**Desktop six-servo robot arm kit**

**Who and why**
- School and college robotics labs. They run sets of arms, assemble them and pay for their own repairs.
- Pupils learn pick-and-place on an arm with five joints and a soft gripper, supplied with its controller.

**What it must do**
- Lift and move 100 g at full reach.
- Reach at least 320 mm from the shoulder joint to the fingertips.
- Grip anything from a sheet of card to a 60 mm object, soft fruit included.
- Turn at the base through at least 160°.
- Stay put on a smooth laminate desk at full reach, without drilling or clamping.

**Limits**
- Mass: 1.5 kg at most, since pupils carry it between desks.
- Desk space with the arm upright, cables included: 320 x 220 mm.
- Supply: the labs' 12 V adapters with 5.5 x 2.5 mm barrel plugs; 125 W peak.
- One switch cuts all motors.
- Control from a tablet by Bluetooth.
- Use: indoors, dry, in 45-minute lessons.

**Must fit**
- Standard-size hobby servos, which the labs stock: case 40.4 x 20 mm, four ear holes on 49.5 x 10 mm, output 10.1 mm off the case's middle, 25-tooth spline of 5.9 mm.

**Repair**
- Any servo changed within 30 minutes with hand tools.

**Volume and cost**
- 1,000 arms a year.
- Factory cost: €160 at most, servos and controller included.

**Maker**
- A small sheet-metal shop with standard bending tools.
- Tooling money covers two small moulds at most.

**Design reasoning**

**What full reach asks of six servos**

The worst pose is the arm straight out and level with 100 g in the fingers. I estimate the upper arm at 60 g, the forearm at 125 g, the wrist at 160 g and the gripper at 145 g, with centres 52, 135, 220 and 285 mm from the shoulder and the payload at 358 mm. The shoulder then needs 9.81 × (0.060×0.052 + 0.125×0.135 + 0.160×0.220 + 0.145×0.285 + 0.100×0.358) = 1.3 N m. The same sum about the elbow gives 0.73 N m, and about the wrist pitch 0.3 N m.

A standard servo stalls at 2 N m, and I rate it at a third of that, 0.67 N m, for lasting load. The wrist pitch is well inside. The elbow is slightly over. The shoulder would stand at 65 % of stall, so it gets a version geared 310:1 with a stronger motor in the same case, with 2.5 N m at stall and 0.83 N m rated. That is still under the 1.3 N m. A balance spring would close the gap, but it adds parts and cost to a kit with a €160 limit. As drawn, full reach is a pose to pass through; the labs have yet to be asked whether that will do. The controller must give every pose that loads shoulder or elbow beyond its lasting rating a time limit, set by the heating test, after which it folds the arm in slowly.

The base only accelerates the arm. The same masses give 0.035 kg m² about the vertical, so 0.67 N m yields 19 rad/s², enough for a quarter turn in about 0.6 s. The roll joint sees under 0.1 N m, because the payload lies near its axis.

**Keeping a light arm from tipping**

Sideways, the arm puts 1.3 N m on the base. Taken at its lightest, 1.2 kg, the product weighs 1.3 kg with its payload, and over supports 58 mm from the middle that holds back 1.3 × 9.81 × 0.058 = 0.74 N m. Rubber feet 200 mm apart, about the limit of the desk space, would give 1.28 N m, which leaves nothing for stopping a moving arm. Ballast over supports 116 mm apart would take about another kilogram and break the mass limit.

Suction cups only have to pull 0.56 / 0.116 = 5 N down on the lifting side, or (3.5 − 0.74) / 0.116 = 24 N when the shoulder stops the upright arm with its full 2.5 N m. The arm then also pushes sideways, 107 mm above the desk, with 2.5 × (1.3 / 9.81) / 0.035 = 9.5 N, which adds 1.0 N m. The straight arm asks most when braked while rising through 45°, as its weight raises the push to 13 N: (2.5 + 13 × 0.71 × (0.107 + 0.058) − 0.74) / 0.116 = 28 N. A folded arm stopped with the same torque pushes harder, so the controller must brake it more gently. Six 40 mm cups under a 275 x 160 x 2 mm plate should do that on smooth laminate. Where they let go, the arm tips. Before release, a test must show that they hold 35 N, a quarter more than the straight arm's hardest stop, for a whole lesson. The instructions allow only clean, smooth desks and have the plate pulled by hand before each start.

**A turntable that spares the base servo**

If the arm stood on the servo's spline, 1.3 N m would tilt bearings perhaps 10 mm apart with 130 N each. A thin-section ball bearing, 75 x 95 x 10 mm, takes it instead: 1.3 / 0.085 = 15 N across its ball circle, against a 12.5 kN rating. The servo then gives only torque.

Two centred things on one axis would fight, so only one is fixed. The lower disc ties horn and inner race together through holes drilled in one jig. The outer race has 0.75 mm to its clamp screws, finds its place when the table is swung once, and is clamped last. The base horn has no centre screw and rides 0.5 mm off its seat, so the bearing alone sets the height.

**Forks instead of bare horns**

The shoulder, elbow and wrist pitch could hang on their horns alone. When the base stalls, though, 2 N m twists the shoulder joint sideways. A fork with one leg on the horn and the other on a small flanged bearing, 3 x 8 x 4 mm, has its supports 53 mm apart and turns that into 38 N.

The fork reaches 52 mm from its axis. Bolt ends inside its web stand at 46 mm, and the servo cradle's farthest corner swings at 41.6 mm. Two forks back to back make the 104 mm upper arm. One fork and an L bracket make the 98 mm forearm.

The roll joint has no second bearing. Gripper and payload load it with only about 0.17 N m, and another fork would lengthen the wrist.

**One cradle, one fork, and two moulds**

Moulded shells for each link would need far more than two moulds. Bent sheet needs none, so the structure is laser-cut 5052-H32 aluminium, mostly 2 mm thick, anodised black against handling. To serve the cost aim, one cradle is used four times and one fork three times. Holes that must line up across bends are drilled or reamed afterwards in a jig.

The two moulds go to the fingers, 2,000 a year, where softness and shape matter.

**Parallel fingers that give**

Simple claws pivoted 24 mm apart, with pads some 90 mm out, would each lean about asin(18/90) = 12° on a 60 mm object and tend to push it away. A parallelogram keeps the pads' direction. One crank is on the servo horn and meshes with the other through module 2 teeth. Each is 34 mm long, with two follower links.

At rated torque each finger presses at least 0.667 / (2 × 0.034) = 9.8 N. Lifting 100 g at a friction of 0.5 takes 1 N. If the finger on the second crank takes the whole stall, the tooth force is 2 / 0.012 = 167 N, and a 2 mm thick tooth sees about 170 MPa. That is too near the yield of 5052, so the cranks are 7075-T6. A turned brass bush carries the second crank.

The finger is a TPU wedge of two walls tied by ribs, which curls round what it holds. It is drawn from the mould along its cells, with 1° of draft outside and 0.5° in the cells. A TPE pad is moulded over it. Each finger is toed in 2°, so the tips meet first on card.

**Power and leads**

Six stalled servos take 15.9 A at 6.8 V, or 108 W. Through a bought step-down module at 90 %, plus the logic, that is 124 W at 12 V. The controller is a board with a fuse for each servo and sockets for display and Bluetooth. A transistor ahead of all the drives is held on through a stop button.

A switch on the board would lie under the arm, which can swing over every part of the plate. The button is therefore a large one that latches when pressed, held in the hand beyond the arm's reach. Its lead is 1 m long, twice the 0.37 + 0.13 = 0.5 m from its socket on the board to the far edge of that reach. A pulled plug or a broken wire stops the motors too. After a stop the controller must send no pulses until the tablet asks for them.

The servo leads run in one spiral wrap. A free loop beside the turntable pays out as the base turns, which is simpler than slip rings for half a turn. Ties hold the loom to the far legs of two forks.

**Putting it together and taking it apart**

Cups, standoffs and step-down module go on the plate, then the base servo and lower ring. The turntable is built aside and set on the spline. Upper arm, forearm, wrist and gripper follow as units, then the controller and leads. The standoffs clinched into the cradles and the gripper's stud come fitted.

For a base servo, four ring screws free the turntable. It lifts off, and the servo comes up through the lower ring's 84 mm bore.

**Check against the brief**

- 100 g at full reach: met for moving, at 52 % of shoulder stall and 37 % of elbow stall. Holding that pose exceeds both lasting ratings.
- Reach: met, about 354 mm with fingers open and 373 mm shut.
- Grip: met for size, 70 mm at the tips down to contact with 4.5° of crank left to squeeze. Soft fruit is to be tested.
- Base turn: met, 180°. The loop's life is to be tested.
- Staying put: to be tested; about 5 N is needed from the cups, and 28 N in the straight arm's hardest stop. Rough or dirty desks will not hold.
- Mass: to be weighed with the stop button. The arm is specified at 1.2 kg, but with 0.86 kg for base and turntable, my own estimates add up to 1.35 kg, which leaves 0.15 kg for the button and its lead.
- Desk space: met with the base near the middle of its turn, about 282 x 195 mm. The cups pass the plate's ends by 3.5 mm, and the cable loop overhangs one side by about 35 mm. How far the loop swings out at the ends of the turn is to be tested. The leads to the adapter and to the stop button are not counted, as both have to leave that space.
- Supply: met for 12 V and the 5.5 x 2.5 mm socket. The 124 W peak rests on an assumed 90 %; under 89 % it passes 125 W, so the module's efficiency has to be measured.
- One switch: met. It is a stop button on a lead, held in the hand beyond the arm's reach. It is the only stop, and without brakes the arm sinks when it is used. Button and lead come in the box and plug in, as the labs' own adapter does, so the model has only their socket.
- Bluetooth: a plug-in module is there, but iPads need the Low Energy kind, so the labs must say which tablets they use.
- 45-minute lessons: not shown, as full reach overloads shoulder and elbow. The heating test must leave usable time limits, or the spring goes in.
- Standard servos: met; the shoulder needs its own ratio and motor.
- Servo change in 30 minutes: to be tested. All servos are screwed in, but a new lead means opening the wrap and cutting the sleeve that joins the plugs.
- Moulds: met, with two, for finger and pad.
- Volume and bending tools: not shown. Hours per arm have to be worked out, and a gooseneck punch found that clears the fork, whose 64 mm legs are longer than its 55 mm web.
- Cost: not costed; parts and work must be priced against €160. Shared brackets, bent sheet, hobby servos and the missing spring serve it.

Other points stay open. The level fork clears the ring's screw heads by only 0.7 mm, which 1° of droop uses up, so they must become 1.65 mm button heads. Only software keeps the links off each other, and its limits are still to be worked out. The wrist's screws hold in 2 mm of tapped aluminium and must be tightened gently. The servo header has no key: an off-pitch spare row and a capacitor stop the plugs going on a row off, and resistors protect the processor if they are turned round.

design.py (build123d, millimetres) builds the pieces and their assembly, and ends with product, the parts list, where each made piece names the folder of its shop programs. Its other words: bodies: what moves as one, the first standing still; joins: how the copies of a body hold; joints: a tree, each at 0 in the pose drawn; flexible: thin and springy; loops: pins that close a linkage; couples: gears, screws, belts and cables; cables: drawn only; order: each copy with the way it comes from, and how far; show: about six seconds of the product at work; yearly: how many are made in a year; spec: the ratings, loads, sizes and flows of such a product; drives: what moves each axis; tools: tool points with their payload. Part 1 of 2:

FILE: design.py
"""Desktop servo arm: five joints and a soft gripper, on a plate with suction cups and its controller."""

from collections import defaultdict
from functools import cache
from math import acos, atan2, cos, degrees, hypot, radians, sin, sqrt, tan

from build123d import *


# ---------------------------------------------------------------- pose, degrees
YAW, LEAN, ELBOW_BEND, WRIST_BEND, ROLL, CRANK_ANGLE = 4, 40.5, -58, 12.5, 2, 29
SERVO_SWING = 90  # each way from a servo's middle
WRIST_MIDDLE = 20  # where the pitch servo's middle is set
CRANK_SHUT, CRANK_OPEN = -13, 63  # the fingertips meet at -8.5 and bend from there on; open, they stand 70 apart

# ---------------------------------------------------------------- sheet and holes
SHEET, THIN_SHEET, BEND_R = 2, 1.5, 2
ZONE = BEND_R + SHEET  # from a face to the start of its bend
M3, M4 = 3, 4
M3_HOLE, M4_HOLE, CLOSE_HOLE = 3.4, 4.5, 3.2
CENTRE_HOLE = 8  # round a horn's centre screw
SEAT = 7.99  # reamed: a light press for a flanged bearing F693, which its flange and screw hold in
WASHER_D, WASHER_T = 7, 0.5  # ISO 7089 M3

# ---------------------------------------------------------------- standard-size servo and its 25-tooth disc horn
SERVO_L, SERVO_W, SERVO_UP, SERVO_DOWN = 40.4, 20, 10, 26.7
SERVO_OFF = 10.1  # output from the middle of the case
SERVO_SLOPE, SERVO_SEAMS = 4.5, (-20, -2.5)
EAR_SPAN, EAR_W, EAR_T, EAR_PITCH, EAR_ROW, EAR_HOLE = 54.5, 18.5, 2.5, 49.5, 10, 4.4
COLLAR_D, COLLAR_H = 13, 1.6
SPLINE_D, SPLINE_TEETH, SPLINE_TOP, SPLINE_THREAD = 5.9, 25, 15.4, 6  # 25T servo spline
GROMMET_L, GROMMET_W, GROMMET_H, LEAD_Z = 1.5, 4.6, 3, -22.7
HORN_D, HORN_T, HORN_TOP, HORN_HUB, HORN_BOTTOM, HORN_PCD = 20, 2.5, 17, 9, 12.3, 14

# ---------------------------------------------------------------- base
PLATE_L, PLATE_W, PLATE_X = 275, 160, 73.5  # PLATE_X: its middle behind the turntable's axis
LOBE_R, WAIST_L, WAIST_W, SIDE_R = 25, 260, 143, 200
CUP_D, CUP_H, CUP_HUB, CUP_STUD = 40, 6, 14, 6
CUP_X, CUP_Y, CUP_MID_Y = 121, 58, 47
SPARE_X, SPARE_Y = 19, 34
SPARE_HOLES = [(85.5, -8.5), (173.5, -8.5), (128, 50), (134.5, 50)]
PLATE_TOP = CUP_H + SHEET

# ---------------------------------------------------------------- turntable
RING_D, RING_BORE, DISC_D = 110, 84, 82
RACE_BORE, RACE_D, RACE_W = 75, 95, 10  # ball bearing 6815, its bore
RACE_BALL, RACE_BALLS = 5, 30
RACE_PLAY = 0.75  # the spline may stand 0.55 off: the outer race follows it, and is clamped last, after one swing
OUTER_PCD, INNER_PCD = RACE_D + M3 + 2 * RACE_PLAY, RACE_BORE - M3  # the inner screws' shanks touch the bore
JIG_HOLE = 3.1  # in the lower disc, drilled in one jig: the screws are the dowels on which horn and inner race run true
OUTER_ANGLE, INNER_ANGLE = 45, 31
POST_AF, LONG_POST, SHORT_POST, POST_STUD, POST_THREAD = 4.7, 50, HORN_TOP, 6, 8
WINDOW_PLAY = 0.5  # round the base servo
SPLINE_FLOAT = SHEET - THIN_SHEET  # the base horn has no centre screw and rides this far off its seat, so that the bearing alone sets the height
RISER_L, RISER_W, RISER_R = 50, 22, 3  # under the shoulder's cradle: the level fork clears the race screws' heads by 0.7
LEAD_TIE, LEAD_BRIDGE, LEAD_SLOT = (13, 30.5), 4.4, (2, 3.2)  # holds the shoulder's lead on the disc, outside the fork
SERVO_PLATE_Z = PLATE_TOP + LONG_POST
LOWER_Z = SERVO_PLATE_Z + SHEET + SHORT_POST
RACE_Z = LOWER_Z + SHEET
UPPER_Z = RACE_Z + RACE_W

# ---------------------------------------------------------------- cradle; y = 0 is the line of its floor holes
CRADLE_L, CRADLE_AXIS = 58, 14.2  # a servo 20.5 wide passes over the screw heads in the floor
WALL_Y, WALL_L, WALL_H, WALL_R = 15, 44, 25.8, 3
TAB_Y, TAB_W, TAB_H, TAB_R = -17, 8.4, 24.5, 3
LIP, RELIEF = 5, 2
FLOOR_CORNER_Y, FLOOR_CORNER_R = 8, 5
FLOOR_GRID, FLOOR_STEP = 10, 15  # three squares of holes, the middle one tapped

# ---------------------------------------------------------------- forks and idlers
FORK_W, FORK_DEPTH, FORK_REACH = 55, 24, 52
LEG_HOLES, WEB_SPARE = (19, 36), 17.5
FOREARM = 98
EAR_Y = SHEET + HORN_TOP - FORK_W / 2  # a servo's ears in its fork
CRADLE_Y = EAR_Y - TAB_Y
IDLER_D, IDLER_W, IDLER_FLANGE_D, IDLER_FLANGE_T, IDLER_INNER = 8, 4, 9.5, 1, 4.8  # bearing F693
CLINCH_D, CLINCH_L = 4.2, 3  # self-clinching standoff M3 in the cradle's wall: the inner ring's shoulder and nut
ANGLE_W, ANGLE_Y, ANGLE_NOSE, ANGLE_FOOT, ANGLE_R = 30, 4, 11.5, 15, 2  # L bracket
ANGLE_TOP, ANGLE_BEND = FOREARM - FORK_REACH, CRADLE_AXIS - BEND_R

# ---------------------------------------------------------------- gripper; origin on the roll horn's face, fingers towards -x
LUG_T, LUG_W, LUG_L, LUG_R, LUG_NOTCH = THIN_SHEET, 18, 13, 10.5, 6.4  # between horn and frame, their feet
LUG_BOLT_X, LUG_BOLT_Y, LUG_ZONE = -9, 5, 2 * LUG_T
FRAME_EDGE = [(-3.5, 12), (-14, 37.5), (-22, 37.5), (-37, 28)]
FRAME_R, FRAME_COLLAR = 3, 13.1  # the servo's collar is the pilot that sets the gears' centres, within 0.1
MODULE, TEETH, PRESSURE, BACKLASH, TOOTH_R = 2, 12, 25, 0.15, 0.6
CRANK_X, CRANK_Y, CRANK_L = -25.5, MODULE * TEETH / 2, 34
CRANK_RIM, CRANK_ROOT_W, CRANK_END_R, SECTOR_TEETH, HORN_TURN = 12.5, 11, 4, 5, 45
LINK_OFF = (7.5, 21)  # follower's pins from the crank's
LINK_W, LINK_EYE = 5, 7
LINK_BOW = 3  # lets the lower link pass the servo's spacers
EAR_SPACER, EAR_SPACER_D, CAP_WASHER_D, CAP_WASHER_T = 8, 6, 9, 1.5
SPACER_D, SPACER_BORE, LINK_SPACER, WHITE_WASHER = 7, 4.2, 10, 0.8
PIVOT, PIVOT_FIT, PIVOT_BORE = 4, 0.03, 3.1  # links and cranks are reamed, and run on sleeves that the screws clamp tight
CRANK_SLEEVE = 3  # its end play takes up the servo's height
STUD_L = 15  # self-clinching flush-head stud
BUSH_D, BUSH_BORE, BUSH_SEAT, BUSH_FIT, BUSH_END_PLAY, BUSH_CHAMFER = 8, 3.1, 5, 0.05, 0.2, 0.2  # the idle crank's journal
GRIP_EAR_Z = -SHEET / 2 - EAR_SPACER - EAR_T
CRANK_Z = GRIP_EAR_Z + HORN_TOP  # underside of the cranks
LINK_Z = LINK_SPACER / 2 + WHITE_WASHER  # underside of the upper links
WHITE_SPACER, BUSH_FOOT = LINK_Z - SHEET / 2, CRANK_Z - SHEET / 2
BUSH_L = BUSH_FOOT + SHEET + BUSH_END_PLAY + CAP_WASHER_T

# ---------------------------------------------------------------- finger; origin on the crank's pin, +y outwards
FINGER_H, FINGER_TIP_H = 16, 11.4  # sleeves as long as the root is high keep the holders apart
TOE_IN = 2  # about the pad's middle, so that the tips meet first
FINGER_ROOT, FINGER_TIP, FINGER_IN, FINGER_OUT, FINGER_WEDGE = -5.5, -65, -4, 19, 18
FINGER_BOLTS = [(-11.8, 12), (-10.3, 0.5)]
FINGER_CORE, FINGER_CORE_D = (-10.3, 6.3), 4  # cores out the root
CELL_START, CELL_PITCH, CELLS, RIB, OUTER_WALL, DRAFT = -16, 10, 4, 1.6, 2, 1
PAD_START, PAD_CAP, PAD_TIP, PAD_T, PAD_WRAP, PAD_R = -18, -56.5, -67.5, 2.2, 1.3, 1
DIMPLE_L, DIMPLE_W, DIMPLE_DEEP, DIMPLE_SLOPE, DIMPLE_X, DIMPLE_Z, DIMPLE_ROWS = 3.2, 2.8, 0.4, 30, 4.6, 4, 7
HOLDER_EDGE = [(4, -4), (13.5, 26.5), (-18, 16.5), (-15.5, -3.5)]
HOLDER_WINDOW = [(-5.5, 7), (2, 5.5), (4.5, 16), (-5.5, 13.5)]
HOLDER_R, HOLDER_EYE_R = 2.5, 4

# ---------------------------------------------------------------- controller; origin in the middle of its underside
BOARD_L, BOARD_W, BOARD_T, BOARD_R, BOARD_HOLE = 56, 65, 1.6, 3, 3.2
BOARD_PITCH = (49, 58)  # Raspberry Pi hole pattern
BOARD_X, BOARD_Y, BOARD_POST, BOARD_POST_AF = 143.5, 27, 20, 5.5
PIN_PITCH, PIN, PIN_HOLE, PIN_TAIL, BAR_H, SOCKET_H, SOCKET_WAYS = 2.54, 0.64, 1, 3, 2.5, 8.5, 6
CONTACT, PIN_GRIP = 0.6, 6  # the spring contacts that grip a pin
HEADER_AT, HEADER_ROWS = (21.5, -14.2), 6
SPARE_PITCH = 1.5 * PIN_PITCH  # the spare row stands off the pitch: the block of plugs can't go on it, and leaves room for a seventh
PLUG_L, PLUG_T, PLUG_H, SLEEVE_T, SLEEVE_H = 7.8, 2.5, 14, 0.5, 17
DISPLAY_AT, DISPLAY_SIZE, GLASS_SIZE, MODULE_T = (-22.5, -6), (25.5, 28), (17, 26.5), 1.2
RADIO_AT, RADIO_SIZE = (25.5, 16.5), (37, 15.5)
JACK_AT, JACK_W, JACK_H, JACK_L, JACK_FRONT, JACK_AXIS = (2.5, -19.3), 9, 11, 14.5, 13.7, 6.5  # barrel socket 5.5 x 2.5, centre plus
JACK_TABS, JACK_TAB, JACK_SLOT = [(0, 0, 0), (0, -6, 0), (4.7, -3, 90)], (2.4, 0.4, 3.5), (3, 1)  # x, y and turn of pin, sleeve and break contact
STOP_AT, STOP_SIZE, STOP_PITCH, STOP_PIN_Y = (-11, -27.9), (9.2, 9.2, 7.3), 3.81, 3  # socket for the stop button's lead
SUPPLY_AT, POLES, POLE_PITCH, POLE_HOLE, POLE_TAIL, BULLET = (5, 18), 3, 6.5, 2.7, 2.4, 3.5  # keyed socket under the board, for the step-down module
SHELL_SIZE, SHELL_MOUTH, NOSE_SIZE, NOSE_KEY, PLUG_GRIP = (21, 11.5, 8.5), 9, (19, 6, 6.5), 2, 8
AUX_AT, AUX_SIZE = (-7.5, -29.3), (8, 5, 6)
POWER_PIN, POWER_HOLE = 1, 1.5

# ---------------------------------------------------------------- step-down module on two cube nuts
CUBE = 10
BUCK_AT, BUCK_SIZE, BUCK_HOLE = (67, 22), (24, 50), (7, -21)  # far end
BUCK_PADS, BUCK_PITCH, BUCK_PAD = (4.5, 21), 4.5, (3.5, 6, 0.3)  # its three leads come soldered on

# ---------------------------------------------------------------- wiring
WIRE, POWER_WIRE, BUNDLE_D, WRAP_D, TIE_W, TIE_T, TIE_X = 1.3, 2.6, 7, 9, 2.5, 1, 6
WRAP_T, WRAP_PITCH, WRAP_GAP = 0.6, 11, 0.8
WIRE_COLOURS = ("#f0a020", "#c8321e", "#5a3220")  # signal, plus, minus
BUNDLE_AT = (164, 14, 60)
ARCH = [(161, 14, 75), (151, 15, 82), (126, 23, 85), (102, 36, 77), (76, 82, 23)]  # the loom from the plugs down behind the turntable
WRAP_Y = FORK_W / 2 + WRAP_D / 2 + 0.2

LOW = (Align.CENTER, Align.CENTER, Align.MIN)
HIGH = (Align.CENTER, Align.CENTER, Align.MAX)


def polar(r, angle):
    return r * cos(radians(angle)), r * sin(radians(angle))


def four(pcd, start=0):
    """Four places on a circle."""
    return [polar(pcd / 2, start + 90 * k) for k in range(4)]


def corners(dx, dy, x=0, y=0):
    """The corners of a rectangle about (x, y)."""
    return [(x + i * dx / 2, y + j * dy / 2) for i in (-1, 1) for j in (-1, 1)]


def row(count, pitch):
    return [(k - (count - 1) / 2) * pitch for k in range(count)]


EARS = corners(EAR_PITCH, EAR_ROW, -SERVO_OFF)
CUPS = corners(2 * CUP_X, 2 * CUP_Y, PLATE_X) + [(PLATE_X, -CUP_MID_Y), (PLATE_X, CUP_MID_Y)]
POSTS = four(OUTER_PCD, OUTER_ANGLE)
BOARD_POSTS = corners(*BOARD_PITCH, BOARD_X, BOARD_Y)
CUBES = [(BUCK_AT[0] + s * BUCK_HOLE[0], BUCK_AT[1] + s * BUCK_HOLE[1]) for s in (1, -1)]
FLOOR_TAPPED = corners(FLOOR_GRID, FLOOR_GRID)
FLOOR_HOLES = [p for s in (-1, 1) for p in corners(FLOOR_GRID, FLOOR_GRID, s * FLOOR_STEP)]
IDLER_HOLES = [(s * SERVO_OFF, CRADLE_AXIS) for s in (-1, 1)]
WALL_HOLES = [(x + dx, z + dz) for x, z in IDLER_HOLES for dx, dz in four(HORN_PCD)]
TABS = row(2, CRADLE_L - TAB_W)
TAB_HOLES = corners(EAR_PITCH, EAR_ROW, 0, CRADLE_AXIS)
SHOULDER_BOLTS = corners(2 * FLOOR_STEP + FLOOR_GRID, FLOOR_GRID, -SERVO_OFF, CRADLE_Y)
ANGLE_BOLTS = corners(FLOOR_GRID, FLOOR_GRID, CRADLE_Y, SERVO_OFF + FLOOR_STEP)  # y, z
LUG_BOLTS = [(LUG_BOLT_X, s * LUG_BOLT_Y) for s in (-1, 1)]
GRIP_EARS = [(CRANK_X - y, CRANK_Y + x) for x, y in EARS]
LINK_X, LINK_Y = CRANK_X + LINK_OFF[0], CRANK_Y + LINK_OFF[1]
PIVOTS = [(LINK_X, -LINK_Y), (LINK_X, LINK_Y)]
PAD_MIDDLE = Pos((PAD_START + PAD_TIP) / 2, FINGER_IN - PAD_T)
TOED = PAD_MIDDLE * Rot(0, 0, TOE_IN) * PAD_MIDDLE.inverse()  # a finger between its holders
HOLDER_BOLTS = [tuple((TOED * Pos(*spot)).position)[:2] for spot in FINGER_BOLTS]
HEADER_Y = row(HEADER_ROWS, PIN_PITCH)
SPARE_AT = (HEADER_AT[0], HEADER_AT[1] + HEADER_Y[0] - SPARE_PITCH)
ROW_PINS = [(x, 0) for x in row(3, PIN_PITCH)]
HEADER_PINS = [(x, y) for y in HEADER_Y for x, _ in ROW_PINS]
SOCKET_PINS = [(0, y) for y in row(SOCKET_WAYS, PIN_PITCH)]
STOP_PINS = [(x, STOP_PIN_Y) for x in row(2, STOP_PITCH)]
SUPPLY_PINS = [(x, 0) for x in row(POLES, POLE_PITCH)]


def holes(places, d):
    """Round holes in the sketch that is being drawn."""
    with Locations(*places):
        Circle(d / 2, mode=Mode.SUBTRACT)


# ================================================================ base and turntable
def make_base_plate():
    lobe = Vector(PLATE_L / 2 - LOBE_R, PLATE_W / 2 - LOBE_R)
    rise = WAIST_W / 2 + SIDE_R - lobe.Y
    side = Vector(lobe.X - sqrt((SIDE_R + LOBE_R) ** 2 - rise ** 2), WAIST_W / 2 + SIDE_R)
    dent = WAIST_L / 2 - lobe.X
    end_r = (lobe.Y ** 2 + dent ** 2 - LOBE_R ** 2) / (2 * (LOBE_R - dent))
    on_side, on_end = [lobe + (c - lobe).normalized() * LOBE_R for c in (side, Vector(WAIST_L / 2 + end_r, 0))]
    with BuildPart() as plate:
        with BuildSketch():
            with BuildSketch(mode=Mode.PRIVATE) as outline:
                with BuildLine():
                    Line((0, WAIST_W / 2), (side.X, WAIST_W / 2))
                    RadiusArc((side.X, WAIST_W / 2), on_side, -SIDE_R)
                    RadiusArc(on_side, on_end, LOBE_R)
                    RadiusArc(on_end, (WAIST_L / 2, 0), -end_r)
                    mirror(about=Plane.XZ)
                    mirror(about=Plane.YZ)
                make_face()
            with Locations((PLATE_X, 0)):
                add(outline.sketch)
            holes(CUPS, M4_HOLE)
            holes(POSTS + BOARD_POSTS + CUBES + SPARE_HOLES + corners(2 * SPARE_X, 2 * SPARE_Y), M3_HOLE)
        extrude(amount=SHEET)
    return plate.part


def make_servo_plate():
    with BuildPart() as plate:
        with BuildSketch():
            Circle(RING_D / 2)
            holes(four(OUTER_PCD) + EARS, M3_HOLE)
            with Locations((-SERVO_OFF, 0)):
                RectangleRounded(SERVO_L + WINDOW_PLAY, SERVO_W + WINDOW_PLAY, 1, mode=Mode.SUBTRACT)
            with Locations((SERVO_L / 2 - SERVO_OFF, 0)):  # lets the lead's grommet through
                RectangleRounded(2 * GROMMET_L + WINDOW_PLAY, GROMMET_W + WINDOW_PLAY, 0.8, mode=Mode.SUBTRACT)
        extrude(amount=SHEET)
    return plate.part


def make_clamp_ring():
    with BuildPart() as ring:
        with BuildSketch():
            Circle(RING_D / 2)
            holes([(0, 0)], RING_BORE)
            holes(four(OUTER_PCD), M3_HOLE)
        extrude(amount=SHEET)
    return ring.part


def make_lower_disc():
    with BuildPart() as disc:
        with BuildSketch():
            Circle(DISC_D / 2)
            holes([(0, 0)], CENTRE_HOLE)
            holes(four(INNER_PCD) + four(HORN_PCD), JIG_HOLE)
        extrude(amount=THIN_SHEET)
    return disc.part


def make_upper_disc():
    with BuildPart() as disc:
        with BuildSketch():
            Circle(DISC_D / 2)
            holes(four(INNER_PCD, INNER_ANGLE) + SHOULDER_BOLTS, M3_HOLE)
            with Locations(LEAD_TIE), GridLocations(LEAD_BRIDGE + LEAD_SLOT[0], 0, 2, 1):
                RectangleRounded(*LEAD_SLOT, 0.3, mode=Mode.SUBTRACT)
        extrude(amount=SHEET)
    return disc.part


def make_cradle_riser():
    with BuildPart() as riser:
        with BuildSketch():
            with Locations((-SERVO_OFF, CRADLE_Y)):
                RectangleRounded(RISER_L, RISER_W, RISER_R)
            holes(SHOULDER_BOLTS, M3_HOLE)
        extrude(amount=THIN_SHEET)
    return riser.part


# ================================================================ brackets
def quarter_bend(centre, start, r, t):
    """The section of a right-angle bend."""
    with BuildSketch(mode=Mode.PRIVATE) as section:
        with BuildLine():
            inner, outer = CenterArc(centre, r, start, 90), CenterArc(centre, r + t, start, 90)
            Line(inner @ 0, outer @ 0)
            Line(inner @ 1, outer @ 1)
        make_face()
    return section.sketch


def cradle_floor():
    """The flat part of the cradle, between its bends."""
    back, front, lip = WALL_Y - ZONE, TAB_Y + ZONE, CRADLE_L / 2 - TAB_W - RELIEF
    half = [(lip, TAB_Y - LIP), (lip, front + RELIEF / 2), (lip + RELIEF, front + RELIEF / 2), (lip + RELIEF, front), (CRADLE_L / 2, front),
            (CRADLE_L / 2, FLOOR_CORNER_Y), (WALL_L / 2, FLOOR_CORNER_Y), (WALL_L / 2, back)]
    with BuildSketch(mode=Mode.PRIVATE) as floor:
        Polygon(*half, *[(-x, y) for x, y in reversed(half)], align=None)
        fillet([v for v in floor.vertices() if v.Y < TAB_Y], WALL_R)
        fillet([v for v in floor.vertices() if abs(v.Y - FLOOR_CORNER_Y) < 0.01 and abs(v.X) > WALL_L / 2 + 1], FLOOR_CORNER_R)
        fillet([v for v in floor.vertices() if abs(v.Y - FLOOR_CORNER_Y) < 0.01 and abs(v.X) < WALL_L / 2 + 1], RELIEF / 2)
        fillet([v for v in floor.vertices() if abs(v.Y - front - RELIEF / 2) < 0.01], 0.4 * RELIEF)
        holes(FLOOR_HOLES, M3_HOLE)
    return floor.sketch


def flange(width, start, end, r, x=0):
    """A flange from start to end along y, with its far corners rounded."""
    with BuildSketch(mode=Mode.PRIVATE) as face:
        with Locations((x, (start + end) / 2)):
            Rectangle(width, abs(end - start))
        fillet(face.vertices().group_by(Axis.Y)[-1 if end > start else 0], r)
    return face.sketch


def make_cradle():
    with BuildPart() as cradle:
        extrude(cradle_floor(), amount=SHEET, dir=(0, 0, 1))
        with BuildSketch(Plane.YZ):
            add(quarter_bend((WALL_Y - ZONE, ZONE), -90, BEND_R, SHEET))
        extrude(amount=WALL_L / 2, both=True)
        with BuildSketch(Plane.XZ.offset(-WALL_Y)):
            add(flange(WALL_L, ZONE, WALL_H, WALL_R))
            holes(WALL_HOLES, CLOSE_HOLE)
            holes(IDLER_HOLES, CLINCH_D)
        extrude(amount=SHEET)
        for x in TABS:
            with BuildSketch(Plane.YZ.offset(x)):
                add(quarter_bend((TAB_Y + ZONE, ZONE), 180, BEND_R, SHEET))
            extrude(amount=TAB_W / 2, both=True)
            with BuildSketch(Plane.XZ.offset(-TAB_Y - SHEET)):
                add(flange(TAB_W, ZONE, TAB_H, TAB_R, x))
                holes(TAB_HOLES, M3_HOLE)
            extrude(amount=SHEET)
        with Locations(*[(x, y, SHEET) for x, y in FLOOR_TAPPED]):
            Hole(M3 / 2, SHEET)
    return cradle.part


def fork_leg(seat=SEAT):
    """From its axis to the start of the bend, along -y."""
    with BuildSketch(mode=Mode.PRIVATE) as leg:
        Circle(FORK_DEPTH / 2)
        Rectangle(FORK_DEPTH, FORK_REACH - ZONE, align=(Align.CENTER, Align.MAX))
        holes([(0, 0)], seat)
        holes(four(HORN_PCD) + [(0, -z) for z in LEG_HOLES], M3_HOLE)
    return leg.sketch


def fork_web():
    with BuildSketch(mode=Mode.PRIVATE) as web:
        Rectangle(FORK_DEPTH, FORK_W - 2 * ZONE)
        holes([(0, 0)], CENTRE_HOLE)
        holes(four(HORN_PCD), CLOSE_HOLE)
        holes([(0, -WEB_SPARE), (0, WEB_SPARE)], M3_HOLE)
    return web.sketch


def make_u_bracket():
    """The joint's axis is y; the web lies towards -z."""
    with BuildPart() as fork:
        with BuildSketch(Plane.XZ.offset(FORK_W / 2 - SHEET)):
            add(fork_leg())
        extrude(amount=SHEET)
        with BuildSketch(Plane.YZ):
            add(quarter_bend((ZONE - FORK_W / 2, ZONE - FORK_REACH), 180, BEND_R, SHEET))
        extrude(amount=FORK_DEPTH / 2, both=True)
        mirror(about=Plane.XZ)
        with BuildSketch(Plane.XY.offset(-FORK_REACH)):
            add(fork_web())
        extrude(amount=SHEET)
    return fork.part


def angle_top():
    """The L bracket's face under the forearm's fork, up to the start of the bend."""
    with BuildSketch(mode=Mode.PRIVATE) as top:
        with Locations((-ANGLE_NOSE, ANGLE_Y)):
            Rectangle(ANGLE_NOSE + ANGLE_BEND, ANGLE_W, align=(Align.MIN, Align.CENTER))
        fillet(top.vertices().group_by(Axis.X)[0], ANGLE_R)
        holes([(0, 0)], CENTRE_HOLE)
        holes(four(HORN_PCD), CLOSE_HOLE)
    return top.sketch


def make_l_bracket():
    """Joins the elbow cradle to the forearm's fork; origin on the elbow's axis."""
    with BuildPart() as angle:
        with BuildSketch(Plane.XY.offset(ANGLE_TOP - SHEET)):
            add(angle_top())
        extrude(amount=SHEET)
        with BuildSketch(Plane.XZ.offset(-ANGLE_Y)):
            add(quarter_bend((ANGLE_BEND, ANGLE_TOP - ZONE), 0, BEND_R, SHEET))
        extrude(amount=ANGLE_W / 2, both=True)
        with BuildSketch(Plane.YZ.offset(CRADLE_AXIS)):
            add(flange(ANGLE_W, ANGLE_TOP - ZONE, ANGLE_FOOT, ANGLE_R, ANGLE_Y))
            holes(ANGLE_BOLTS, M3_HOLE)
        extrude(amount=SHEET)
    return angle.part


# ================================================================ gripper
def lug_foot():
    with BuildSketch(mode=Mode.PRIVATE) as foot:
        with Locations((-LUG_ZONE, 0)):
            Rectangle(LUG_L - LUG_ZONE, LUG_W, align=(Align.MAX, Align.CENTER))
        fillet(foot.vertices().group_by(Axis.X)[0], ANGLE_R)
        holes(LUG_BOLTS, M3_HOLE)
    return foot.sketch


def lug_face():
    """The lug's upright part, seen along the roll axis."""
    with BuildSketch(mode=Mode.PRIVATE) as face:
        Circle(LUG_R)
        with Locations((0, SHEET / 2 + LUG_ZONE)):
            Rectangle(LUG_W, LUG_R, align=(Align.CENTER, Align.MIN), mode=Mode.INTERSECT)
    return face.sketch


def make_flange_lug():
    with BuildPart() as lug:
        with BuildSketch(Plane.XY.offset(SHEET / 2)):
            add(lug_foot())
        extrude(amount=LUG_T)
        for y in row(2, (LUG_W + LUG_NOTCH) / 2):  # the bend is cut through in the middle, for the horn's centre screw
            with BuildSketch(Plane.XZ.offset(y)):
                add(quarter_bend((-LUG_ZONE, SHEET / 2 + LUG_ZONE), -90, LUG_T, LUG_T))
            extrude(amount=(LUG_W - LUG_NOTCH) / 4, both=True)
        with BuildSketch(Plane.YZ.offset(-LUG_T)):
            add(lug_face())
            holes([(0, HORN_PCD / 2)], CLOSE_HOLE)
        extrude(amount=LUG_T)
    return lug.part


def make_gripper_frame():
    with BuildPart() as frame:
        with BuildSketch() as plan:
            Polygon(*FRAME_EDGE, *[(x, -y) for x, y in reversed(FRAME_EDGE)], align=None)
            fillet(plan.vertices(), FRAME_R)
            holes([(CRANK_X, CRANK_Y)], FRAME_COLLAR)
            holes([(CRANK_X, -CRANK_Y)], M3)  # reamed for the stud
            holes(PIVOTS, PIVOT)
            holes(LUG_BOLTS + GRIP_EARS, M3_HOLE)
        extrude(amount=SHEET)
    return frame.part


def crank_outline(first):
    """Hub, arm towards -x and a sector of involute teeth, the first at that angle."""
    pitch_r, step = MODULE * TEETH / 2, 360 / TEETH
    base_r, tip_r, root_r = pitch_r * cos(radians(PRESSURE)), pitch_r + MODULE, pitch_r - 1.25 * MODULE
    involute = lambda r: degrees(tan(acos(base_r / r)) - acos(base_r / r))
    half = lambda r: step / 4 - degrees(BACKLASH / 2 / pitch_r) + involute(pitch_r) - involute(r)
    last = first + (SECTOR_TEETH - 1) * step
    with BuildSketch(mode=Mode.PRIVATE) as outline:
        Circle(root_r)
        for k in range(SECTOR_TEETH):
            flanks = [[polar(r, first + k * step + s * half(r)) for r in (base_r, pitch_r, tip_r)] for s in (-1, 1)]
            with BuildLine():
                for flank in flanks:
                    ThreePointArc(*flank)
                Line(flanks[0][2], flanks[1][2])
                Polyline(flanks[0][0], (0, 0), flanks[1][0])
            make_face()
        fillet([v for v in outline.vertices() if abs(hypot(v.X, v.Y) - root_r) < 0.01 and v.X < root_r - 0.01], TOOTH_R)
        with BuildLine():  # the plain rim behind the teeth
            rim = CenterArc((0, 0), CRANK_RIM, last + 0.8 * step, 180 - last - 0.8 * step)
            Polyline(rim @ 0, (0, 0), rim @ 1)
        make_face()
        Polygon((0, -CRANK_ROOT_W / 2), (0, CRANK_ROOT_W / 2), (-CRANK_L, CRANK_END_R), (-CRANK_L, -CRANK_END_R), align=None)
        with Locations((-CRANK_L, 0)):
            Circle(CRANK_END_R)
        holes([(-CRANK_L, 0)], PIVOT)
    return outline.sketch


def make_drive_crank():
    with BuildPart() as crank:
        with BuildSketch():
            add(crank_outline(HORN_TURN - 180))
            holes([(0, 0)], CENTRE_HOLE)
            holes(four(HORN_PCD, HORN_TURN), CLOSE_HOLE)
        extrude(amount=SHEET)
    return crank.part


def make_idle_crank():
    with BuildPart() as crank:
        with BuildSketch():
            add(crank_outline(HORN_TURN - 180 + 180 / TEETH))
            holes([(0, 0)], BUSH_SEAT)
        extrude(amount=SHEET)
    return crank.part


def make_crank_bush():
    """Clamped to the frame by the stud, its foot takes the moment of the tooth force: 184 N at stall, 5.5 above the frame."""
    with BuildPart() as bush:
        Cylinder(BUSH_D / 2, BUSH_FOOT, align=LOW)
        Cylinder((BUSH_SEAT - BUSH_FIT) / 2, BUSH_L, align=LOW)
        chamfer(bush.edges().group_by(Axis.Z)[0] + bush.edges().group_by(Axis.Z)[-1], BUSH_CHAMFER)
        Hole(BUSH_BORE / 2)
    return bush.part


def follower_link(bow):
    ends = [(0, 0), (-CRANK_L, 0)]
    with BuildPart() as link:
        with BuildSketch():
            if bow:
                with BuildLine(mode=Mode.PRIVATE):
                    middle = ThreePointArc(ends[0], (-CRANK_L / 2, bow), ends[1])
                SlotArc(middle, LINK_W)
            else:
                Rectangle(CRANK_L, LINK_W, align=(Align.MAX, Align.CENTER))
            with Locations(*ends):
                Circle(LINK_EYE / 2)
            holes(ends, PIVOT)
        extrude(amount=SHEET)
    return link.part


def make_upper_link():
    return follower_link(0)


def make_lower_link():
    return follower_link(LINK_BOW)


def make_finger_holder():
    with BuildPart() as holder:
        with BuildSketch() as plan:
            Polygon(*HOLDER_EDGE, align=None)
            fillet(plan.vertices().sort_by(Axis.X)[:2], HOLDER_R)
            fillet([v for v in plan.vertices() if (v.X, v.Y) in HOLDER_EDGE[:2]], HOLDER_EYE_R)
            with BuildSketch(mode=Mode.SUBTRACT) as window:
                Polygon(*HOLDER_WINDOW, align=None)
                fillet(window.vertices(), HOLDER_R / 2)
            holes([(0, 0), LINK_OFF] + HOLDER_BOLTS, CLOSE_HOLE)
        extrude(amount=SHEET)
    return holder.part


def finger_back(x):
    """The y of the finger's slanted outer face."""
    return FINGER_OUT - (FINGER_ROOT - x) * tan(radians(FINGER_WEDGE))


def finger_half(x):
    """Half the finger's height: level under the holders, then tapering."""
    return (FINGER_H - (FINGER_H - FINGER_TIP_H) * max(PAD_START - x, 0) / (PAD_START - FINGER_TIP)) / 2


def finger_side(more=0):
    """The finger seen from its gripping side, grown by more."""
    top = [(x, finger_half(x) + more) for x in (0, PAD_START, PAD_TIP - 1)]
    with BuildSketch(mode=Mode.PRIVATE) as side:
        Polygon(*top, *[(x, -z) for x, z in reversed(top)], align=None)
    return side.sketch


def dimples(start, end):
    """The diamond pattern on a gripping face, from one x to the other."""
    columns = row(int(2 * (start - end) / DIMPLE_X) - 1, DIMPLE_X / 2)
    grid = [((start + end) / 2 + x, z) for i, x in enumerate(columns) for j, z in enumerate(row(DIMPLE_ROWS, DIMPLE_Z / 2)) if (i + j) % 2 == 0]
    with BuildSketch(mode=Mode.PRIVATE) as pattern:
        with Locations(*[(x, z) for x, z in grid if abs(z) + DIMPLE_W / 2 < finger_half(x) + PAD_WRAP / 2]):
            Polygon((DIMPLE_L / 2, 0), (0, DIMPLE_W / 2), (-DIMPLE_L / 2, 0), (0, -DIMPLE_W / 2), align=None)
    return pattern.sketch


@cache
def make_finger():
    """A fin-ray wedge: two walls tied by ribs, so that it curls round what it grips."""
    with BuildPart() as finger:
        with BuildSketch() as plan:
            Polygon((FINGER_ROOT, FINGER_IN), (FINGER_ROOT, FINGER_OUT), (FINGER_TIP, finger_back(FINGER_TIP)), (FINGER_TIP, FINGER_IN), align=None)
            fillet(plan.vertices(), 0.8)
        extrude(amount=FINGER_H / 2, both=True, taper=DRAFT)
        with BuildSketch() as cells:
            for k in range(CELLS):
                a = CELL_START - k * CELL_PITCH
                b = a - CELL_PITCH + RIB
                Polygon((a, FINGER_IN + RIB), (a, finger_back(a) - OUTER_WALL), (b, finger_back(b) - OUTER_WALL), (b, FINGER_IN + RIB), align=None)
            fillet(cells.vertices(), 0.6)
            with Locations(FINGER_CORE):
                Circle(FINGER_CORE_D / 2)
            with Locations(*FINGER_BOLTS):
                Circle(PIVOT / 2)
        extrude(amount=FINGER_H / 2, both=True, taper=-DRAFT / 2, mode=Mode.SUBTRACT)
        with BuildSketch(Plane.XZ):
            add(finger_side())
        extrude(amount=2 * FINGER_OUT, both=True, mode=Mode.INTERSECT)
        with BuildSketch(Plane.XZ.offset(-FINGER_IN)):
            add(dimples(FINGER_ROOT, PAD_START))
        extrude(amount=-DIMPLE_DEEP, taper=DIMPLE_SLOPE, mode=Mode.SUBTRACT)
    return finger.part


@cache
def make_grip_pad():
    """Soft skin moulded round the finger's inner wall and over its tip."""
    face, inside, first_rib = FINGER_IN - PAD_T, FINGER_IN + RIB + PAD_WRAP, CELL_START - CELL_PITCH + RIB / 2
    with BuildPart() as pad:
        with BuildSketch() as plan:
            Polygon((PAD_START, face), (PAD_START, FINGER_IN + RIB - 0.3), (first_rib, FINGER_IN + RIB - 0.3), (first_rib, inside), (PAD_CAP, inside),
                    (PAD_CAP, finger_back(PAD_CAP) + PAD_WRAP), (PAD_TIP, finger_back(PAD_TIP) + PAD_WRAP), (PAD_TIP, face), align=None)
            fillet(plan.vertices().group_by(Axis.X)[0], 2)
        extrude(amount=FINGER_H / 2 + PAD_WRAP, both=True, taper=DRAFT)
        with BuildSketch(Plane.XZ):
            add(finger_side(PAD_WRAP))
        extrude(amount=2 * FINGER_OUT, both=True, mode=Mode.INTERSECT)
        fillet([e for e in pad.edges() if min(abs(v.Z) for v in e.vertices()) > 1 and (e.center().X < PAD_CAP - 1 or e.center().Y < FINGER_IN - PAD_T / 2)], PAD_R)
        with BuildSketch(Plane.XZ.offset(-face)):
            add(dimples(PAD_START, PAD_TIP + PAD_WRAP))
        extrude(amount=-DIMPLE_DEEP, taper=DIMPLE_SLOPE, mode=Mode.SUBTRACT)
        add(make_finger(), mode=Mode.SUBTRACT)
    return pad.part


# ================================================================ controller board
def shifted(at, pins):
    return [(at[0] + x, at[1] + y) for x, y in pins]


def make_controller_board():
    with BuildPart() as board:
        with BuildSketch():
            RectangleRounded(BOARD_L, BOARD_W, BOARD_R)
            holes(corners(*BOARD_PITCH), BOARD_HOLE)
            holes(shifted(HEADER_AT, HEADER_PINS) + shifted(SPARE_AT, ROW_PINS) + shifted(DISPLAY_AT, SOCKET_PINS) + shifted(RADIO_AT, SOCKET_PINS), PIN_HOLE)
            holes(shifted(STOP_AT, STOP_PINS), POWER_HOLE)
            holes(shifted(SUPPLY_AT, SUPPLY_PINS), POLE_HOLE)
            with Locations(*[Pos(*JACK_AT) * Location((x, y), turn) for x, y, turn in JACK_TABS]):
                SlotOverall(*JACK_SLOT, mode=Mode.SUBTRACT)
        extrude(amount=BOARD_T)
    return board.part


# ================================================================ bought: servo, horn, bearings, cups
def cross_recess(z, size, depth):
    with Locations((0, 0, z)):
        Box(size, size / 4, depth, align=HIGH, mode=Mode.SUBTRACT)
        Box(size / 4, size, depth, align=HIGH, mode=Mode.SUBTRACT)


def make_servo_case():
    """The ears' underside lies on z = 0, the output's axis is z and the lead leaves at +x."""
    near = SERVO_L / 2 - SERVO_OFF
    with BuildPart() as case:
        with Locations((-SERVO_OFF, 0, -SERVO_DOWN)):
            Box(SERVO_L, SERVO_W, SERVO_UP + SERVO_DOWN, align=LOW)
        chamfer(case.edges().filter_by(Axis.Y).group_by(Axis.Z)[-1].sort_by(Axis.X)[0], SERVO_SLOPE)
        fillet(case.edges().filter_by(Axis.Y, reverse=True).filter_by(lambda e: e.center().Z > -SERVO_DOWN + 1), 1.2)
        chamfer(case.faces().sort_by(Axis.Z)[0].edges(), 0.5)
        for z in SERVO_SEAMS:  # between lid, middle and gear cap
            with BuildSketch(Plane.XY.offset(z)):
                with Locations((-SERVO_OFF, 0)):
                    Rectangle(SERVO_L + 1, SERVO_W + 1)
                    RectangleRounded(SERVO_L - 0.4, SERVO_W - 0.4, 1, mode=Mode.SUBTRACT)
            extrude(amount=0.25, mode=Mode.SUBTRACT)
        with BuildSketch():
            with Locations((-SERVO_OFF, 0)):
                RectangleRounded(EAR_SPAN, EAR_W, 1.5)
                with Locations(*corners(EAR_SPAN, EAR_ROW)):
                    Rectangle(EAR_SPAN - EAR_PITCH, 2.4, mode=Mode.SUBTRACT)
            holes(EARS, EAR_HOLE)
        extrude(amount=EAR_T)
        with BuildSketch(Plane.XZ):  # a rib on each ear
            with Locations((-SERVO_OFF, EAR_T)):
                Trapezoid(EAR_SPAN - 1, 2, 17, align=(Align.CENTER, Align.MIN))
        extrude(amount=0.7, both=True)
        with Locations((0, 0, SERVO_UP)):
            Cylinder(COLLAR_D / 2, COLLAR_H, align=LOW)
        chamfer(case.edges().group_by(Axis.Z)[-1], 0.3)
        with Locations((0, 0, SERVO_UP + COLLAR_H)):
            Hole(SPLINE_D / 2 + 0.03, 8)
        with Locations((near, 0, LEAD_Z)):
            Box(2 * GROMMET_L, GROMMET_W, GROMMET_H)
        with Locations(*[Location((x, y, -SERVO_DOWN), (180, 0, 0)) for x, y in corners(SERVO_L - 6, SERVO_W - 6, -SERVO_OFF)]):  # the four case screws
            Cylinder(2, 1.5, align=HIGH, mode=Mode.SUBTRACT)
            with Locations((0, 0, -0.4)):
                Cylinder(1.7, 1.1, align=HIGH)
            cross_recess(-0.4, 2, 0.7)
    return case.part


def spline():
    """The 25-tooth servo spline."""
    with BuildSketch(mode=Mode.PRIVATE) as teeth:
        Polygon(*[polar(SPLINE_D / 2 - 0.3 * (k % 2), k * 180 / SPLINE_TEETH) for k in range(2 * SPLINE_TEETH)], align=None)
    return teeth.sketch


def make_servo_output():
    with BuildPart() as output:
        with Locations((0, 0, SERVO_UP + COLLAR_H)):
            Cylinder(SPLINE_D / 2, 8, align=HIGH)
        with BuildSketch(Plane.XY.offset(SERVO_UP + COLLAR_H)):
            add(spline())
        extrude(amount=SPLINE_TOP - SERVO_UP - COLLAR_H)
        with Locations((0, 0, SPLINE_TOP)):
            Hole(M3 / 2, SPLINE_THREAD)
    return output.part


def make_servo_horn():
    with BuildPart() as horn:
        with Locations((0, 0, HORN_TOP)):
            Cylinder(HORN_D / 2, HORN_T, align=HIGH)
            chamfer(horn.edges().filter_by(GeomType.CIRCLE), 0.3)
            Cylinder(HORN_HUB / 2, HORN_TOP - HORN_BOTTOM, align=HIGH)
            Hole(CLOSE_HOLE / 2)
            with PolarLocations(HORN_PCD / 2, 4):
                Hole(M3 / 2, HORN_T)
        with BuildSketch(Plane.XY.offset(HORN_BOTTOM)):
            add(spline())
        extrude(amount=SPLINE_TOP - HORN_BOTTOM, mode=Mode.SUBTRACT)
    return horn.part


def race(bore, outer):
    with BuildPart() as ring:
        with BuildSketch(Plane.XZ) as section:
            with Locations(((bore + outer) / 4, RACE_W / 2)):
                Rectangle((outer - bore) / 2, RACE_W)
            chamfer(section.vertices(), 0.4)
            with Locations(((RACE_BORE + RACE_D) / 4, RACE_W / 2)):
                Circle(RACE_BALL * 0.52, mode=Mode.SUBTRACT)
        revolve(axis=Axis.Z)
    return ring.part


def make_turntable_bearing_outer_ring():
    return race((RACE_BORE + RACE_D) / 2 + 0.6 * RACE_BALL, RACE_D)


def make_turntable_bearing_inner_ring():
    return race(RACE_BORE, (RACE_BORE + RACE_D) / 2 - 0.6 * RACE_BALL)


def make_turntable_bearing_balls():
    with BuildPart() as balls:
        with BuildSketch(Plane.XZ):  # cage
            with Locations(((RACE_BORE + RACE_D) / 4, RACE_W / 2 + 0.2 * RACE_BALL)):
                Rectangle(0.35 * RACE_BALL, 0.8 * RACE_BALL)
        revolve(axis=Axis.Z)
        with Locations((0, 0, RACE_W / 2)):
            with PolarLocations((RACE_BORE + RACE_D) / 4, RACE_BALLS):
                Sphere(RACE_BALL / 2)
    return balls.part


def make_idler_bearing_outer_ring():
    """The flange lies at the top."""
    # Balls and shields are one with this ring
    with BuildPart() as ring:
        Cylinder(IDLER_D / 2, IDLER_W, align=LOW)
        chamfer(ring.edges().group_by(Axis.Z)[0], 0.3)
        with Locations((0, 0, IDLER_W)):
            Cylinder(IDLER_FLANGE_D / 2, IDLER_FLANGE_T, align=HIGH)
            Hole(IDLER_INNER / 2 + 0.03)
        with Locations((0, 0, 0), (0, 0, IDLER_W)):  # the shields lie below the faces
            Cylinder(IDLER_D / 2 - 0.7, 0.6, mode=Mode.SUBTRACT)
    return ring.part


def sleeve(d, length, bore=CLOSE_HOLE):
    with BuildPart() as tube:
        Cylinder(d / 2, length, align=LOW)
        Hole(bore / 2)
    return tube.part


def pivot_sleeve(length):
    with BuildPart() as tube:
        Cylinder((PIVOT - PIVOT_FIT) / 2, length, align=LOW)
        chamfer(tube.edges().filter_by(GeomType.CIRCLE), 0.05)
        Hole(PIVOT_BORE / 2)
    return tube.part


def make_idler_bearing_inner_ring():
    return sleeve(IDLER_INNER, IDLER_W, M3)


def make_suction_cup():
    """As it sits, pressed flat on the desk."""
    # Cup and moulded-in steel stud as one solid
    with BuildPart() as cup:
        with BuildSketch(Plane.XZ):
            with BuildLine():
                Polyline((CUP_HUB / 2, CUP_H - 2), (CUP_HUB / 2, CUP_H), (M4 / 2, CUP_H), (M4 / 2, CUP_H + CUP_STUD), (0, CUP_H + CUP_STUD), (0, 1),
                         (CUP_D / 2 - 3, 0), (CUP_D / 2, 0), (CUP_D / 2, 0.7))
                SagittaArc((CUP_D / 2, 0.7), (CUP_HUB / 2, CUP_H - 2), -0.4)
            make_face()
        revolve(axis=Axis.Z)
    return cup.part


# ================================================================ bought: standoffs, screws, nuts
def hexagon(af, height):
    """A hexagon with turned corners, in the part that is being built."""
    Cylinder(0.59 * af, height, align=LOW)
    chamfer(edges().filter_by(GeomType.CIRCLE), 0.08 * af)
    with BuildSketch(mode=Mode.PRIVATE) as flats:
        RegularPolygon(af / 2, 6, major_radius=False)
    extrude(flats.sketch, amount=height, mode=Mode.INTERSECT)


def standoff(af, length, stud=0):
    with BuildPart() as post:
        hexagon(af, length)
        with Locations((0, 0, length)):
            Hole(M3 / 2, POST_THREAD)
        if stud:
            Cylinder(M3 / 2, stud, align=HIGH)
        else:
            Cylinder(M3 / 2, POST_THREAD, align=LOW, mode=Mode.SUBTRACT)
    return post.part


def make_cube_nut():
    with BuildPart() as cube:
        Box(CUBE, CUBE, CUBE, align=LOW)
        chamfer(cube.edges(), 0.3)
        with Locations(*[Location((0, 0, CUBE / 2), turn) for turn in ((0, 0, 0), (90, 0, 0), (0, 90, 0))]):
            Cylinder(M3 / 2, CUBE, mode=Mode.SUBTRACT)
    return cube.part


HEADS = {("ISO4762", 3): (5.5, 3, 2.5), ("ISO7380", 3): (5.7, 1.65, 2), ("ISO7045", 3): (5.6, 2.4, 3)}  # across, high, drive


def screw(standard, d, length):
    across, high, drive = HEADS[standard, d]
    r, rim = across / 2, {"ISO4762": 0.9, "ISO7380": 0.15, "ISO7045": 0.42}[standard] * high
    top = {"ISO4762": r - 0.25, "ISO7380": 0.42 * r, "ISO7045": 0.58 * r}[standard]
    with BuildPart() as bolt:
        with BuildSketch(Plane.XZ):
            with BuildLine():
                Polyline((top, high), (0, high), (0, -length), (0.38 * d, -length), (d / 2, 0.12 * d - length), (d / 2, 0), (r, 0), (r, rim))
                SagittaArc((r, rim), (top, high), -0.12 * (high - rim))
            make_face()
        revolve(axis=Axis.Z)
        if standard == "ISO7045":
            cross_recess(high, drive, 0.6 * high)
        else:
            with BuildSketch(Plane.XY.offset(high)):
                RegularPolygon(drive / 2, 6, major_radius=False)
            extrude(amount=-0.55 * high, mode=Mode.SUBTRACT)
    return bolt.part


def make_nut():
    with BuildPart() as nut:
        hexagon(5.5, 2.4)
        Hole(M3 / 2)
    return nut.part


def make_lock_nut():
    with BuildPart() as nut:
        hexagon(5.5, 2.4)
        Cylinder(2.6, 4, align=LOW)
        fillet(nut.edges().group_by(Axis.Z)[-1], 0.5)
        Hole(M3 / 2)
    return nut.part


def make_dome_nut():
    with BuildPart() as nut:
        hexagon(7, 3.2)
        Cylinder(3.3, 8, align=LOW)
        fillet(nut.edges().group_by(Axis.Z)[-1], 3.1)
        Cylinder(M4 / 2, 4.8, align=LOW, mode=Mode.SUBTRACT)
    return nut.part


def make_crank_stud():
    """Its head and serrations, 4.6 across, sink flush into the frame's underside under the press, and bear the nut's pull: 1.3 kN against the 0.25 that the bush needs."""
    # The sunk head is not drawn
    with BuildPart() as stud:
        Cylinder(M3 / 2, STUD_L, align=LOW)
        chamfer(stud.edges().group_by(Axis.Z)[-1], 0.35)
    return stud.part


# ================================================================ bought: electrics; z = 0 is the board's top
def tails(pins, size=PIN):
    with Locations(*pins):
        Box(size, size, PIN_TAIL, align=HIGH)


def pin_field(rows, pins):
    with BuildPart() as header:
        Box(3 * PIN_PITCH, rows * PIN_PITCH, BAR_H, align=LOW)
        with Locations(*pins):
            Box(PIN, PIN, BAR_H + PIN_GRIP, align=LOW)
        tails(pins)
    return header.part


def make_servo_header():
    return pin_field(HEADER_ROWS, HEADER_PINS)


def make_spare_header():
    return pin_field(1, ROW_PINS)


def make_servo_plug():
    with BuildPart() as plug:
        Box(PLUG_L, PLUG_T, PLUG_H, align=LOW)
        chamfer(plug.edges().filter_by(Axis.Z).group_by(Axis.Y)[0], 0.4)
        with Locations(*ROW_PINS):
            Box(CONTACT, CONTACT, PIN_GRIP, align=LOW, mode=Mode.SUBTRACT)
            with Locations((0, 0, PLUG_H)):
                Box(1.7, 1.7, PLUG_H - PIN_GRIP, align=HIGH, mode=Mode.SUBTRACT)
    return plug.part

def make_plug_sleeve():
    long = (HEADER_ROWS - 1) * PIN_PITCH + PLUG_T
    with BuildPart() as wrap:
        with BuildSketch():
            RectangleRounded(PLUG_L + 2 * SLEEVE_T, long + 2 * SLEEVE_T, 2 * SLEEVE_T)
            Rectangle(PLUG_L, long, mode=Mode.SUBTRACT)
        extrude(amount=SLEEVE_H)
    return wrap.part


def make_module_socket():
    with BuildPart() as socket:
        Box(BAR_H, SOCKET_WAYS * PIN_PITCH, SOCKET_H, align=LOW)
        with Locations(*[(x, y, SOCKET_H) for x, y in SOCKET_PINS]):
            Box(CONTACT, CONTACT, PIN_GRIP + 0.5, align=HIGH, mode=Mode.SUBTRACT)
        tails(SOCKET_PINS)
    return socket.part


def plug_in_module(size, edge):
    """A small board on six pins, its near edge that far behind them; z = 0 is the socket's top."""
    with BuildPart() as module:
        with BuildSketch(Plane.XY.offset(BAR_H)):
            with Locations((size[0] / 2 - edge, 0)):
                RectangleRounded(*size, 1)
        extrude(amount=MODULE_T)
        Box(BAR_H, SOCKET_WAYS * PIN_PITCH, BAR_H, align=LOW)
        with Locations(*[(x, y, -PIN_GRIP) for x, y in SOCKET_PINS]):
            Box(PIN, PIN, PIN_GRIP + BAR_H + MODULE_T + 0.8, align=LOW)
    return module.part


def make_display_board():
    return plug_in_module(DISPLAY_SIZE, 2)


def make_display_glass():
    with BuildPart() as glass:
        with Locations((3, 0, BAR_H + MODULE_T)):
            Box(*GLASS_SIZE, 1.5, align=(Align.MIN, Align.CENTER, Align.MIN))
    return glass.part


def make_bluetooth_module():
    with BuildPart() as module:
        add(plug_in_module(RADIO_SIZE, 2.5))
        with Locations((RADIO_SIZE[0] / 2, 0, BAR_H)):
            Box(27, 13, 1.8, align=HIGH)
    return module.part


def make_power_socket():
    with BuildPart() as jack:
        with Locations((0, -JACK_FRONT, 0)):
            Box(JACK_W, 3.5, JACK_H, align=(Align.CENTER, Align.MIN, Align.MIN))
            Box(JACK_W, JACK_L, JACK_AXIS, align=(Align.CENTER, Align.MIN, Align.MIN))
        with Locations(Location((0, -JACK_FRONT, JACK_AXIS), (-90, 0, 0))):
            Cylinder(4.1, JACK_L, align=LOW)
            Cylinder(3.2, 9.5, align=LOW, mode=Mode.SUBTRACT)
            with Locations((0, 0, 1)):
                Cylinder(1.2, 9, align=LOW)
        with Locations(*[Location((x, y), turn) for x, y, turn in JACK_TABS]):
            Box(*JACK_TAB, align=HIGH)
        with Locations(Location(JACK_TABS[2][:2], JACK_TABS[2][2])):  # the break contact runs up the side
            Box(JACK_TAB[0], JACK_TAB[1] + 0.1, JACK_TAB[2], align=LOW)
    return jack.part


def make_stop_socket():
    """For the stop button's lead, its mouth towards -y."""
    long, deep, high = STOP_SIZE
    with BuildPart() as socket:
        Box(long, deep, high, align=LOW)
        with Locations((0, -deep / 2, high / 2)):
            Box(long - 2, 2 * deep - 4, high - 2, mode=Mode.SUBTRACT)
        with Locations(*[(x, 0, high / 2) for x, _ in STOP_PINS]):
            Box(POWER_PIN, deep - 2, POWER_PIN)
        tails(STOP_PINS, POWER_PIN)
    return socket.part


MOUTH = Plane((0, -SHELL_MOUTH, SHELL_SIZE[2] / 2), x_dir=(1, 0, 0), z_dir=(0, -1, 0))


def keyed_nose(play=0):
    """Two cut corners let the plug in one way only."""
    with BuildSketch(mode=Mode.PRIVATE) as nose:
        Rectangle(NOSE_SIZE[0] - play, NOSE_SIZE[2] - play)
        chamfer(nose.vertices().group_by(Axis.Y)[-1], NOSE_KEY)
    return nose.sketch


def make_converter_socket():
    """Its mouth lies towards -y."""
    with BuildPart() as socket:
        with Locations((0, -SHELL_MOUTH, 0)):
            Box(*SHELL_SIZE, align=(Align.CENTER, Align.MIN, Align.MIN))
        with BuildSketch(MOUTH):
            add(keyed_nose())
            holes(SUPPLY_PINS, BULLET)
        extrude(amount=-NOSE_SIZE[1], mode=Mode.SUBTRACT)
        with Locations(*SUPPLY_PINS):
            Cylinder(POLE_TAIL / 2, PIN_TAIL, align=HIGH)
    return socket.part


def make_converter_plug():
    with BuildPart() as plug:
        with BuildSketch(MOUTH):
            add(keyed_nose(0.2))
            holes(SUPPLY_PINS, BULLET - (PIN - CONTACT))
        extrude(amount=-NOSE_SIZE[1])
        with BuildSketch(MOUTH):
            RectangleRounded(NOSE_SIZE[0] + 1, NOSE_SIZE[2] + 1, 1)
            holes(SUPPLY_PINS, POWER_WIRE + 0.2)
        extrude(amount=PLUG_GRIP)
    return plug.part


def make_auxiliary_socket():
    with BuildPart() as socket:
        Box(*AUX_SIZE, align=LOW)
        with Locations((0, AUX_SIZE[1] / 2, AUX_SIZE[2] / 2)):
            Box(AUX_SIZE[0] - 2, 2 * AUX_SIZE[1] - 2, AUX_SIZE[2] - 2, mode=Mode.SUBTRACT)
        with Locations((-1, 0, AUX_SIZE[2] / 2), (1, 0, AUX_SIZE[2] / 2)):
            Box(PIN, AUX_SIZE[1] - 1, PIN)
    return socket.part


def make_converter_board():
    with BuildPart() as board:
        with BuildSketch():
            RectangleRounded(*BUCK_SIZE, 1.5)
            holes([BUCK_HOLE, (-BUCK_HOLE[0], -BUCK_HOLE[1])], BOARD_HOLE)
        extrude(amount=BOARD_T)
        with Locations((*BUCK_PADS, BOARD_T)), GridLocations(BUCK_PITCH, 0, POLES, 1):
            Box(*BUCK_PAD, align=LOW)
        with Locations((-5.5, 11, BOARD_T), (5.5, 11, BOARD_T)):  # capacitors
            Cylinder(4, 10, align=LOW)
        with Locations((-5.5, -6, BOARD_T)):  # switches, under their heat sink
            Box(10, 20, 3, align=LOW)
            with GridLocations(3, 0, 4, 1):
                Box(1, 20, 9, align=LOW)
    return board.part


def make_converter_choke():
    with BuildPart() as choke:
        with BuildSketch(Plane.XY.offset(BOARD_T)):
            with Locations((6.5, -3)):
                RectangleRounded(10, 13, 1.5)
        extrude(amount=7)
    return choke.part


def make_cable_tie():
    """Through a hole of a fork's far leg, round its rear edge and round the loom."""
    inner = FORK_W / 2 - SHEET
    with BuildPart() as tie:
        with BuildSketch():
            with BuildSketch(mode=Mode.PRIVATE) as room:
                with BuildLine():
                    Polyline((TIE_T / 2, WRAP_Y), (TIE_T / 2, inner), (FORK_DEPTH / 2, inner), (FORK_DEPTH / 2, WRAP_Y))
                    ThreePointArc((FORK_DEPTH / 2, WRAP_Y), (TIE_X, WRAP_Y + WRAP_D / 2 + 0.3), (TIE_T / 2, WRAP_Y))
                make_face()
            offset(room.sketch, TIE_T)
            add(room.sketch, mode=Mode.SUBTRACT)
        extrude(amount=TIE_W / 2, both=True)
        with Locations((FORK_DEPTH / 2, FORK_W / 2 + 2, 0)):
            Box(3.6, 5, 4.7, align=(Align.MIN, Align.CENTER, Align.CENTER))
    return tie.part


def make_lead_tie():
    """Through two slots of the upper disc and round the shoulder's lead; z = 0 is the disc's top."""
    with BuildPart() as tie:
        with BuildSketch(Plane.XZ):
            with Locations((0, (WIRE - SHEET) / 2)):
                RectangleRounded(LEAD_BRIDGE + 2 * TIE_T, SHEET + WIRE + 2 * TIE_T, TIE_T)
                Rectangle(LEAD_BRIDGE, SHEET + WIRE, mode=Mode.SUBTRACT)
        extrude(amount=TIE_W / 2, both=True)
        with Locations((-LEAD_BRIDGE / 2, 0, 0)):
            Box(5, 4.7, 3.6, align=(Align.MAX, Align.CENTER, Align.MIN))
    return tie.part


def make_spiral_wrap():
    """The turns of the wrap where the loom arches over the board and stands still."""
    way = Edge.make_spline([Vector(spot) for spot in ARCH])
    start, end = [way.param_at_point(spot) * way.length for spot in (ARCH[1], ARCH[3])]
    width, steps, sections = WRAP_PITCH - WRAP_GAP, 12, []
    for k in range(int(steps * (end - start) / WRAP_PITCH) + 1):
        share = (start + width / 2 + k * WRAP_PITCH / steps) / way.length
        across = Plane(way @ share, (way % share).cross(Vector(0, 0, 1)), way % share).location
        sections.append(across * Rot(0, 0, k * 360 / steps) * Rot(90, 0, 0) * Pos((WRAP_D - WRAP_T) / 2, 0) * Face.make_rect(WRAP_T, width))
    with BuildPart() as wrap:
        loft(sections)
    return wrap.part


def make_loom_tie():
    """Gathers the leads above their plugs."""
    with BuildPart() as tie:
        Cylinder(BUNDLE_D / 2 + TIE_T, TIE_W)
        with PolarLocations(BUNDLE_D / 2, 1, 50):
            Box(3.6, 4.7, TIE_W + 1, align=(Align.MIN, Align.CENTER, Align.CENTER))
        Hole(BUNDLE_D / 2)
    return tie.part


# ================================================================ the links, as they stand
TURRET = Rot(0, 0, YAW)
SHOULDER = TURRET * Pos(0, 0, UPPER_Z + SHEET + THIN_SHEET + CRADLE_AXIS)
UPPER = SHOULDER * Rot(0, LEAN, 0)
ELBOW = UPPER * Pos(0, 0, 2 * FORK_REACH)
FORE = ELBOW * Rot(0, ELBOW_BEND, 0)
PITCH = FORE * Pos(0, 0, FOREARM)
WRIST = PITCH * Rot(0, WRIST_BEND, 0)
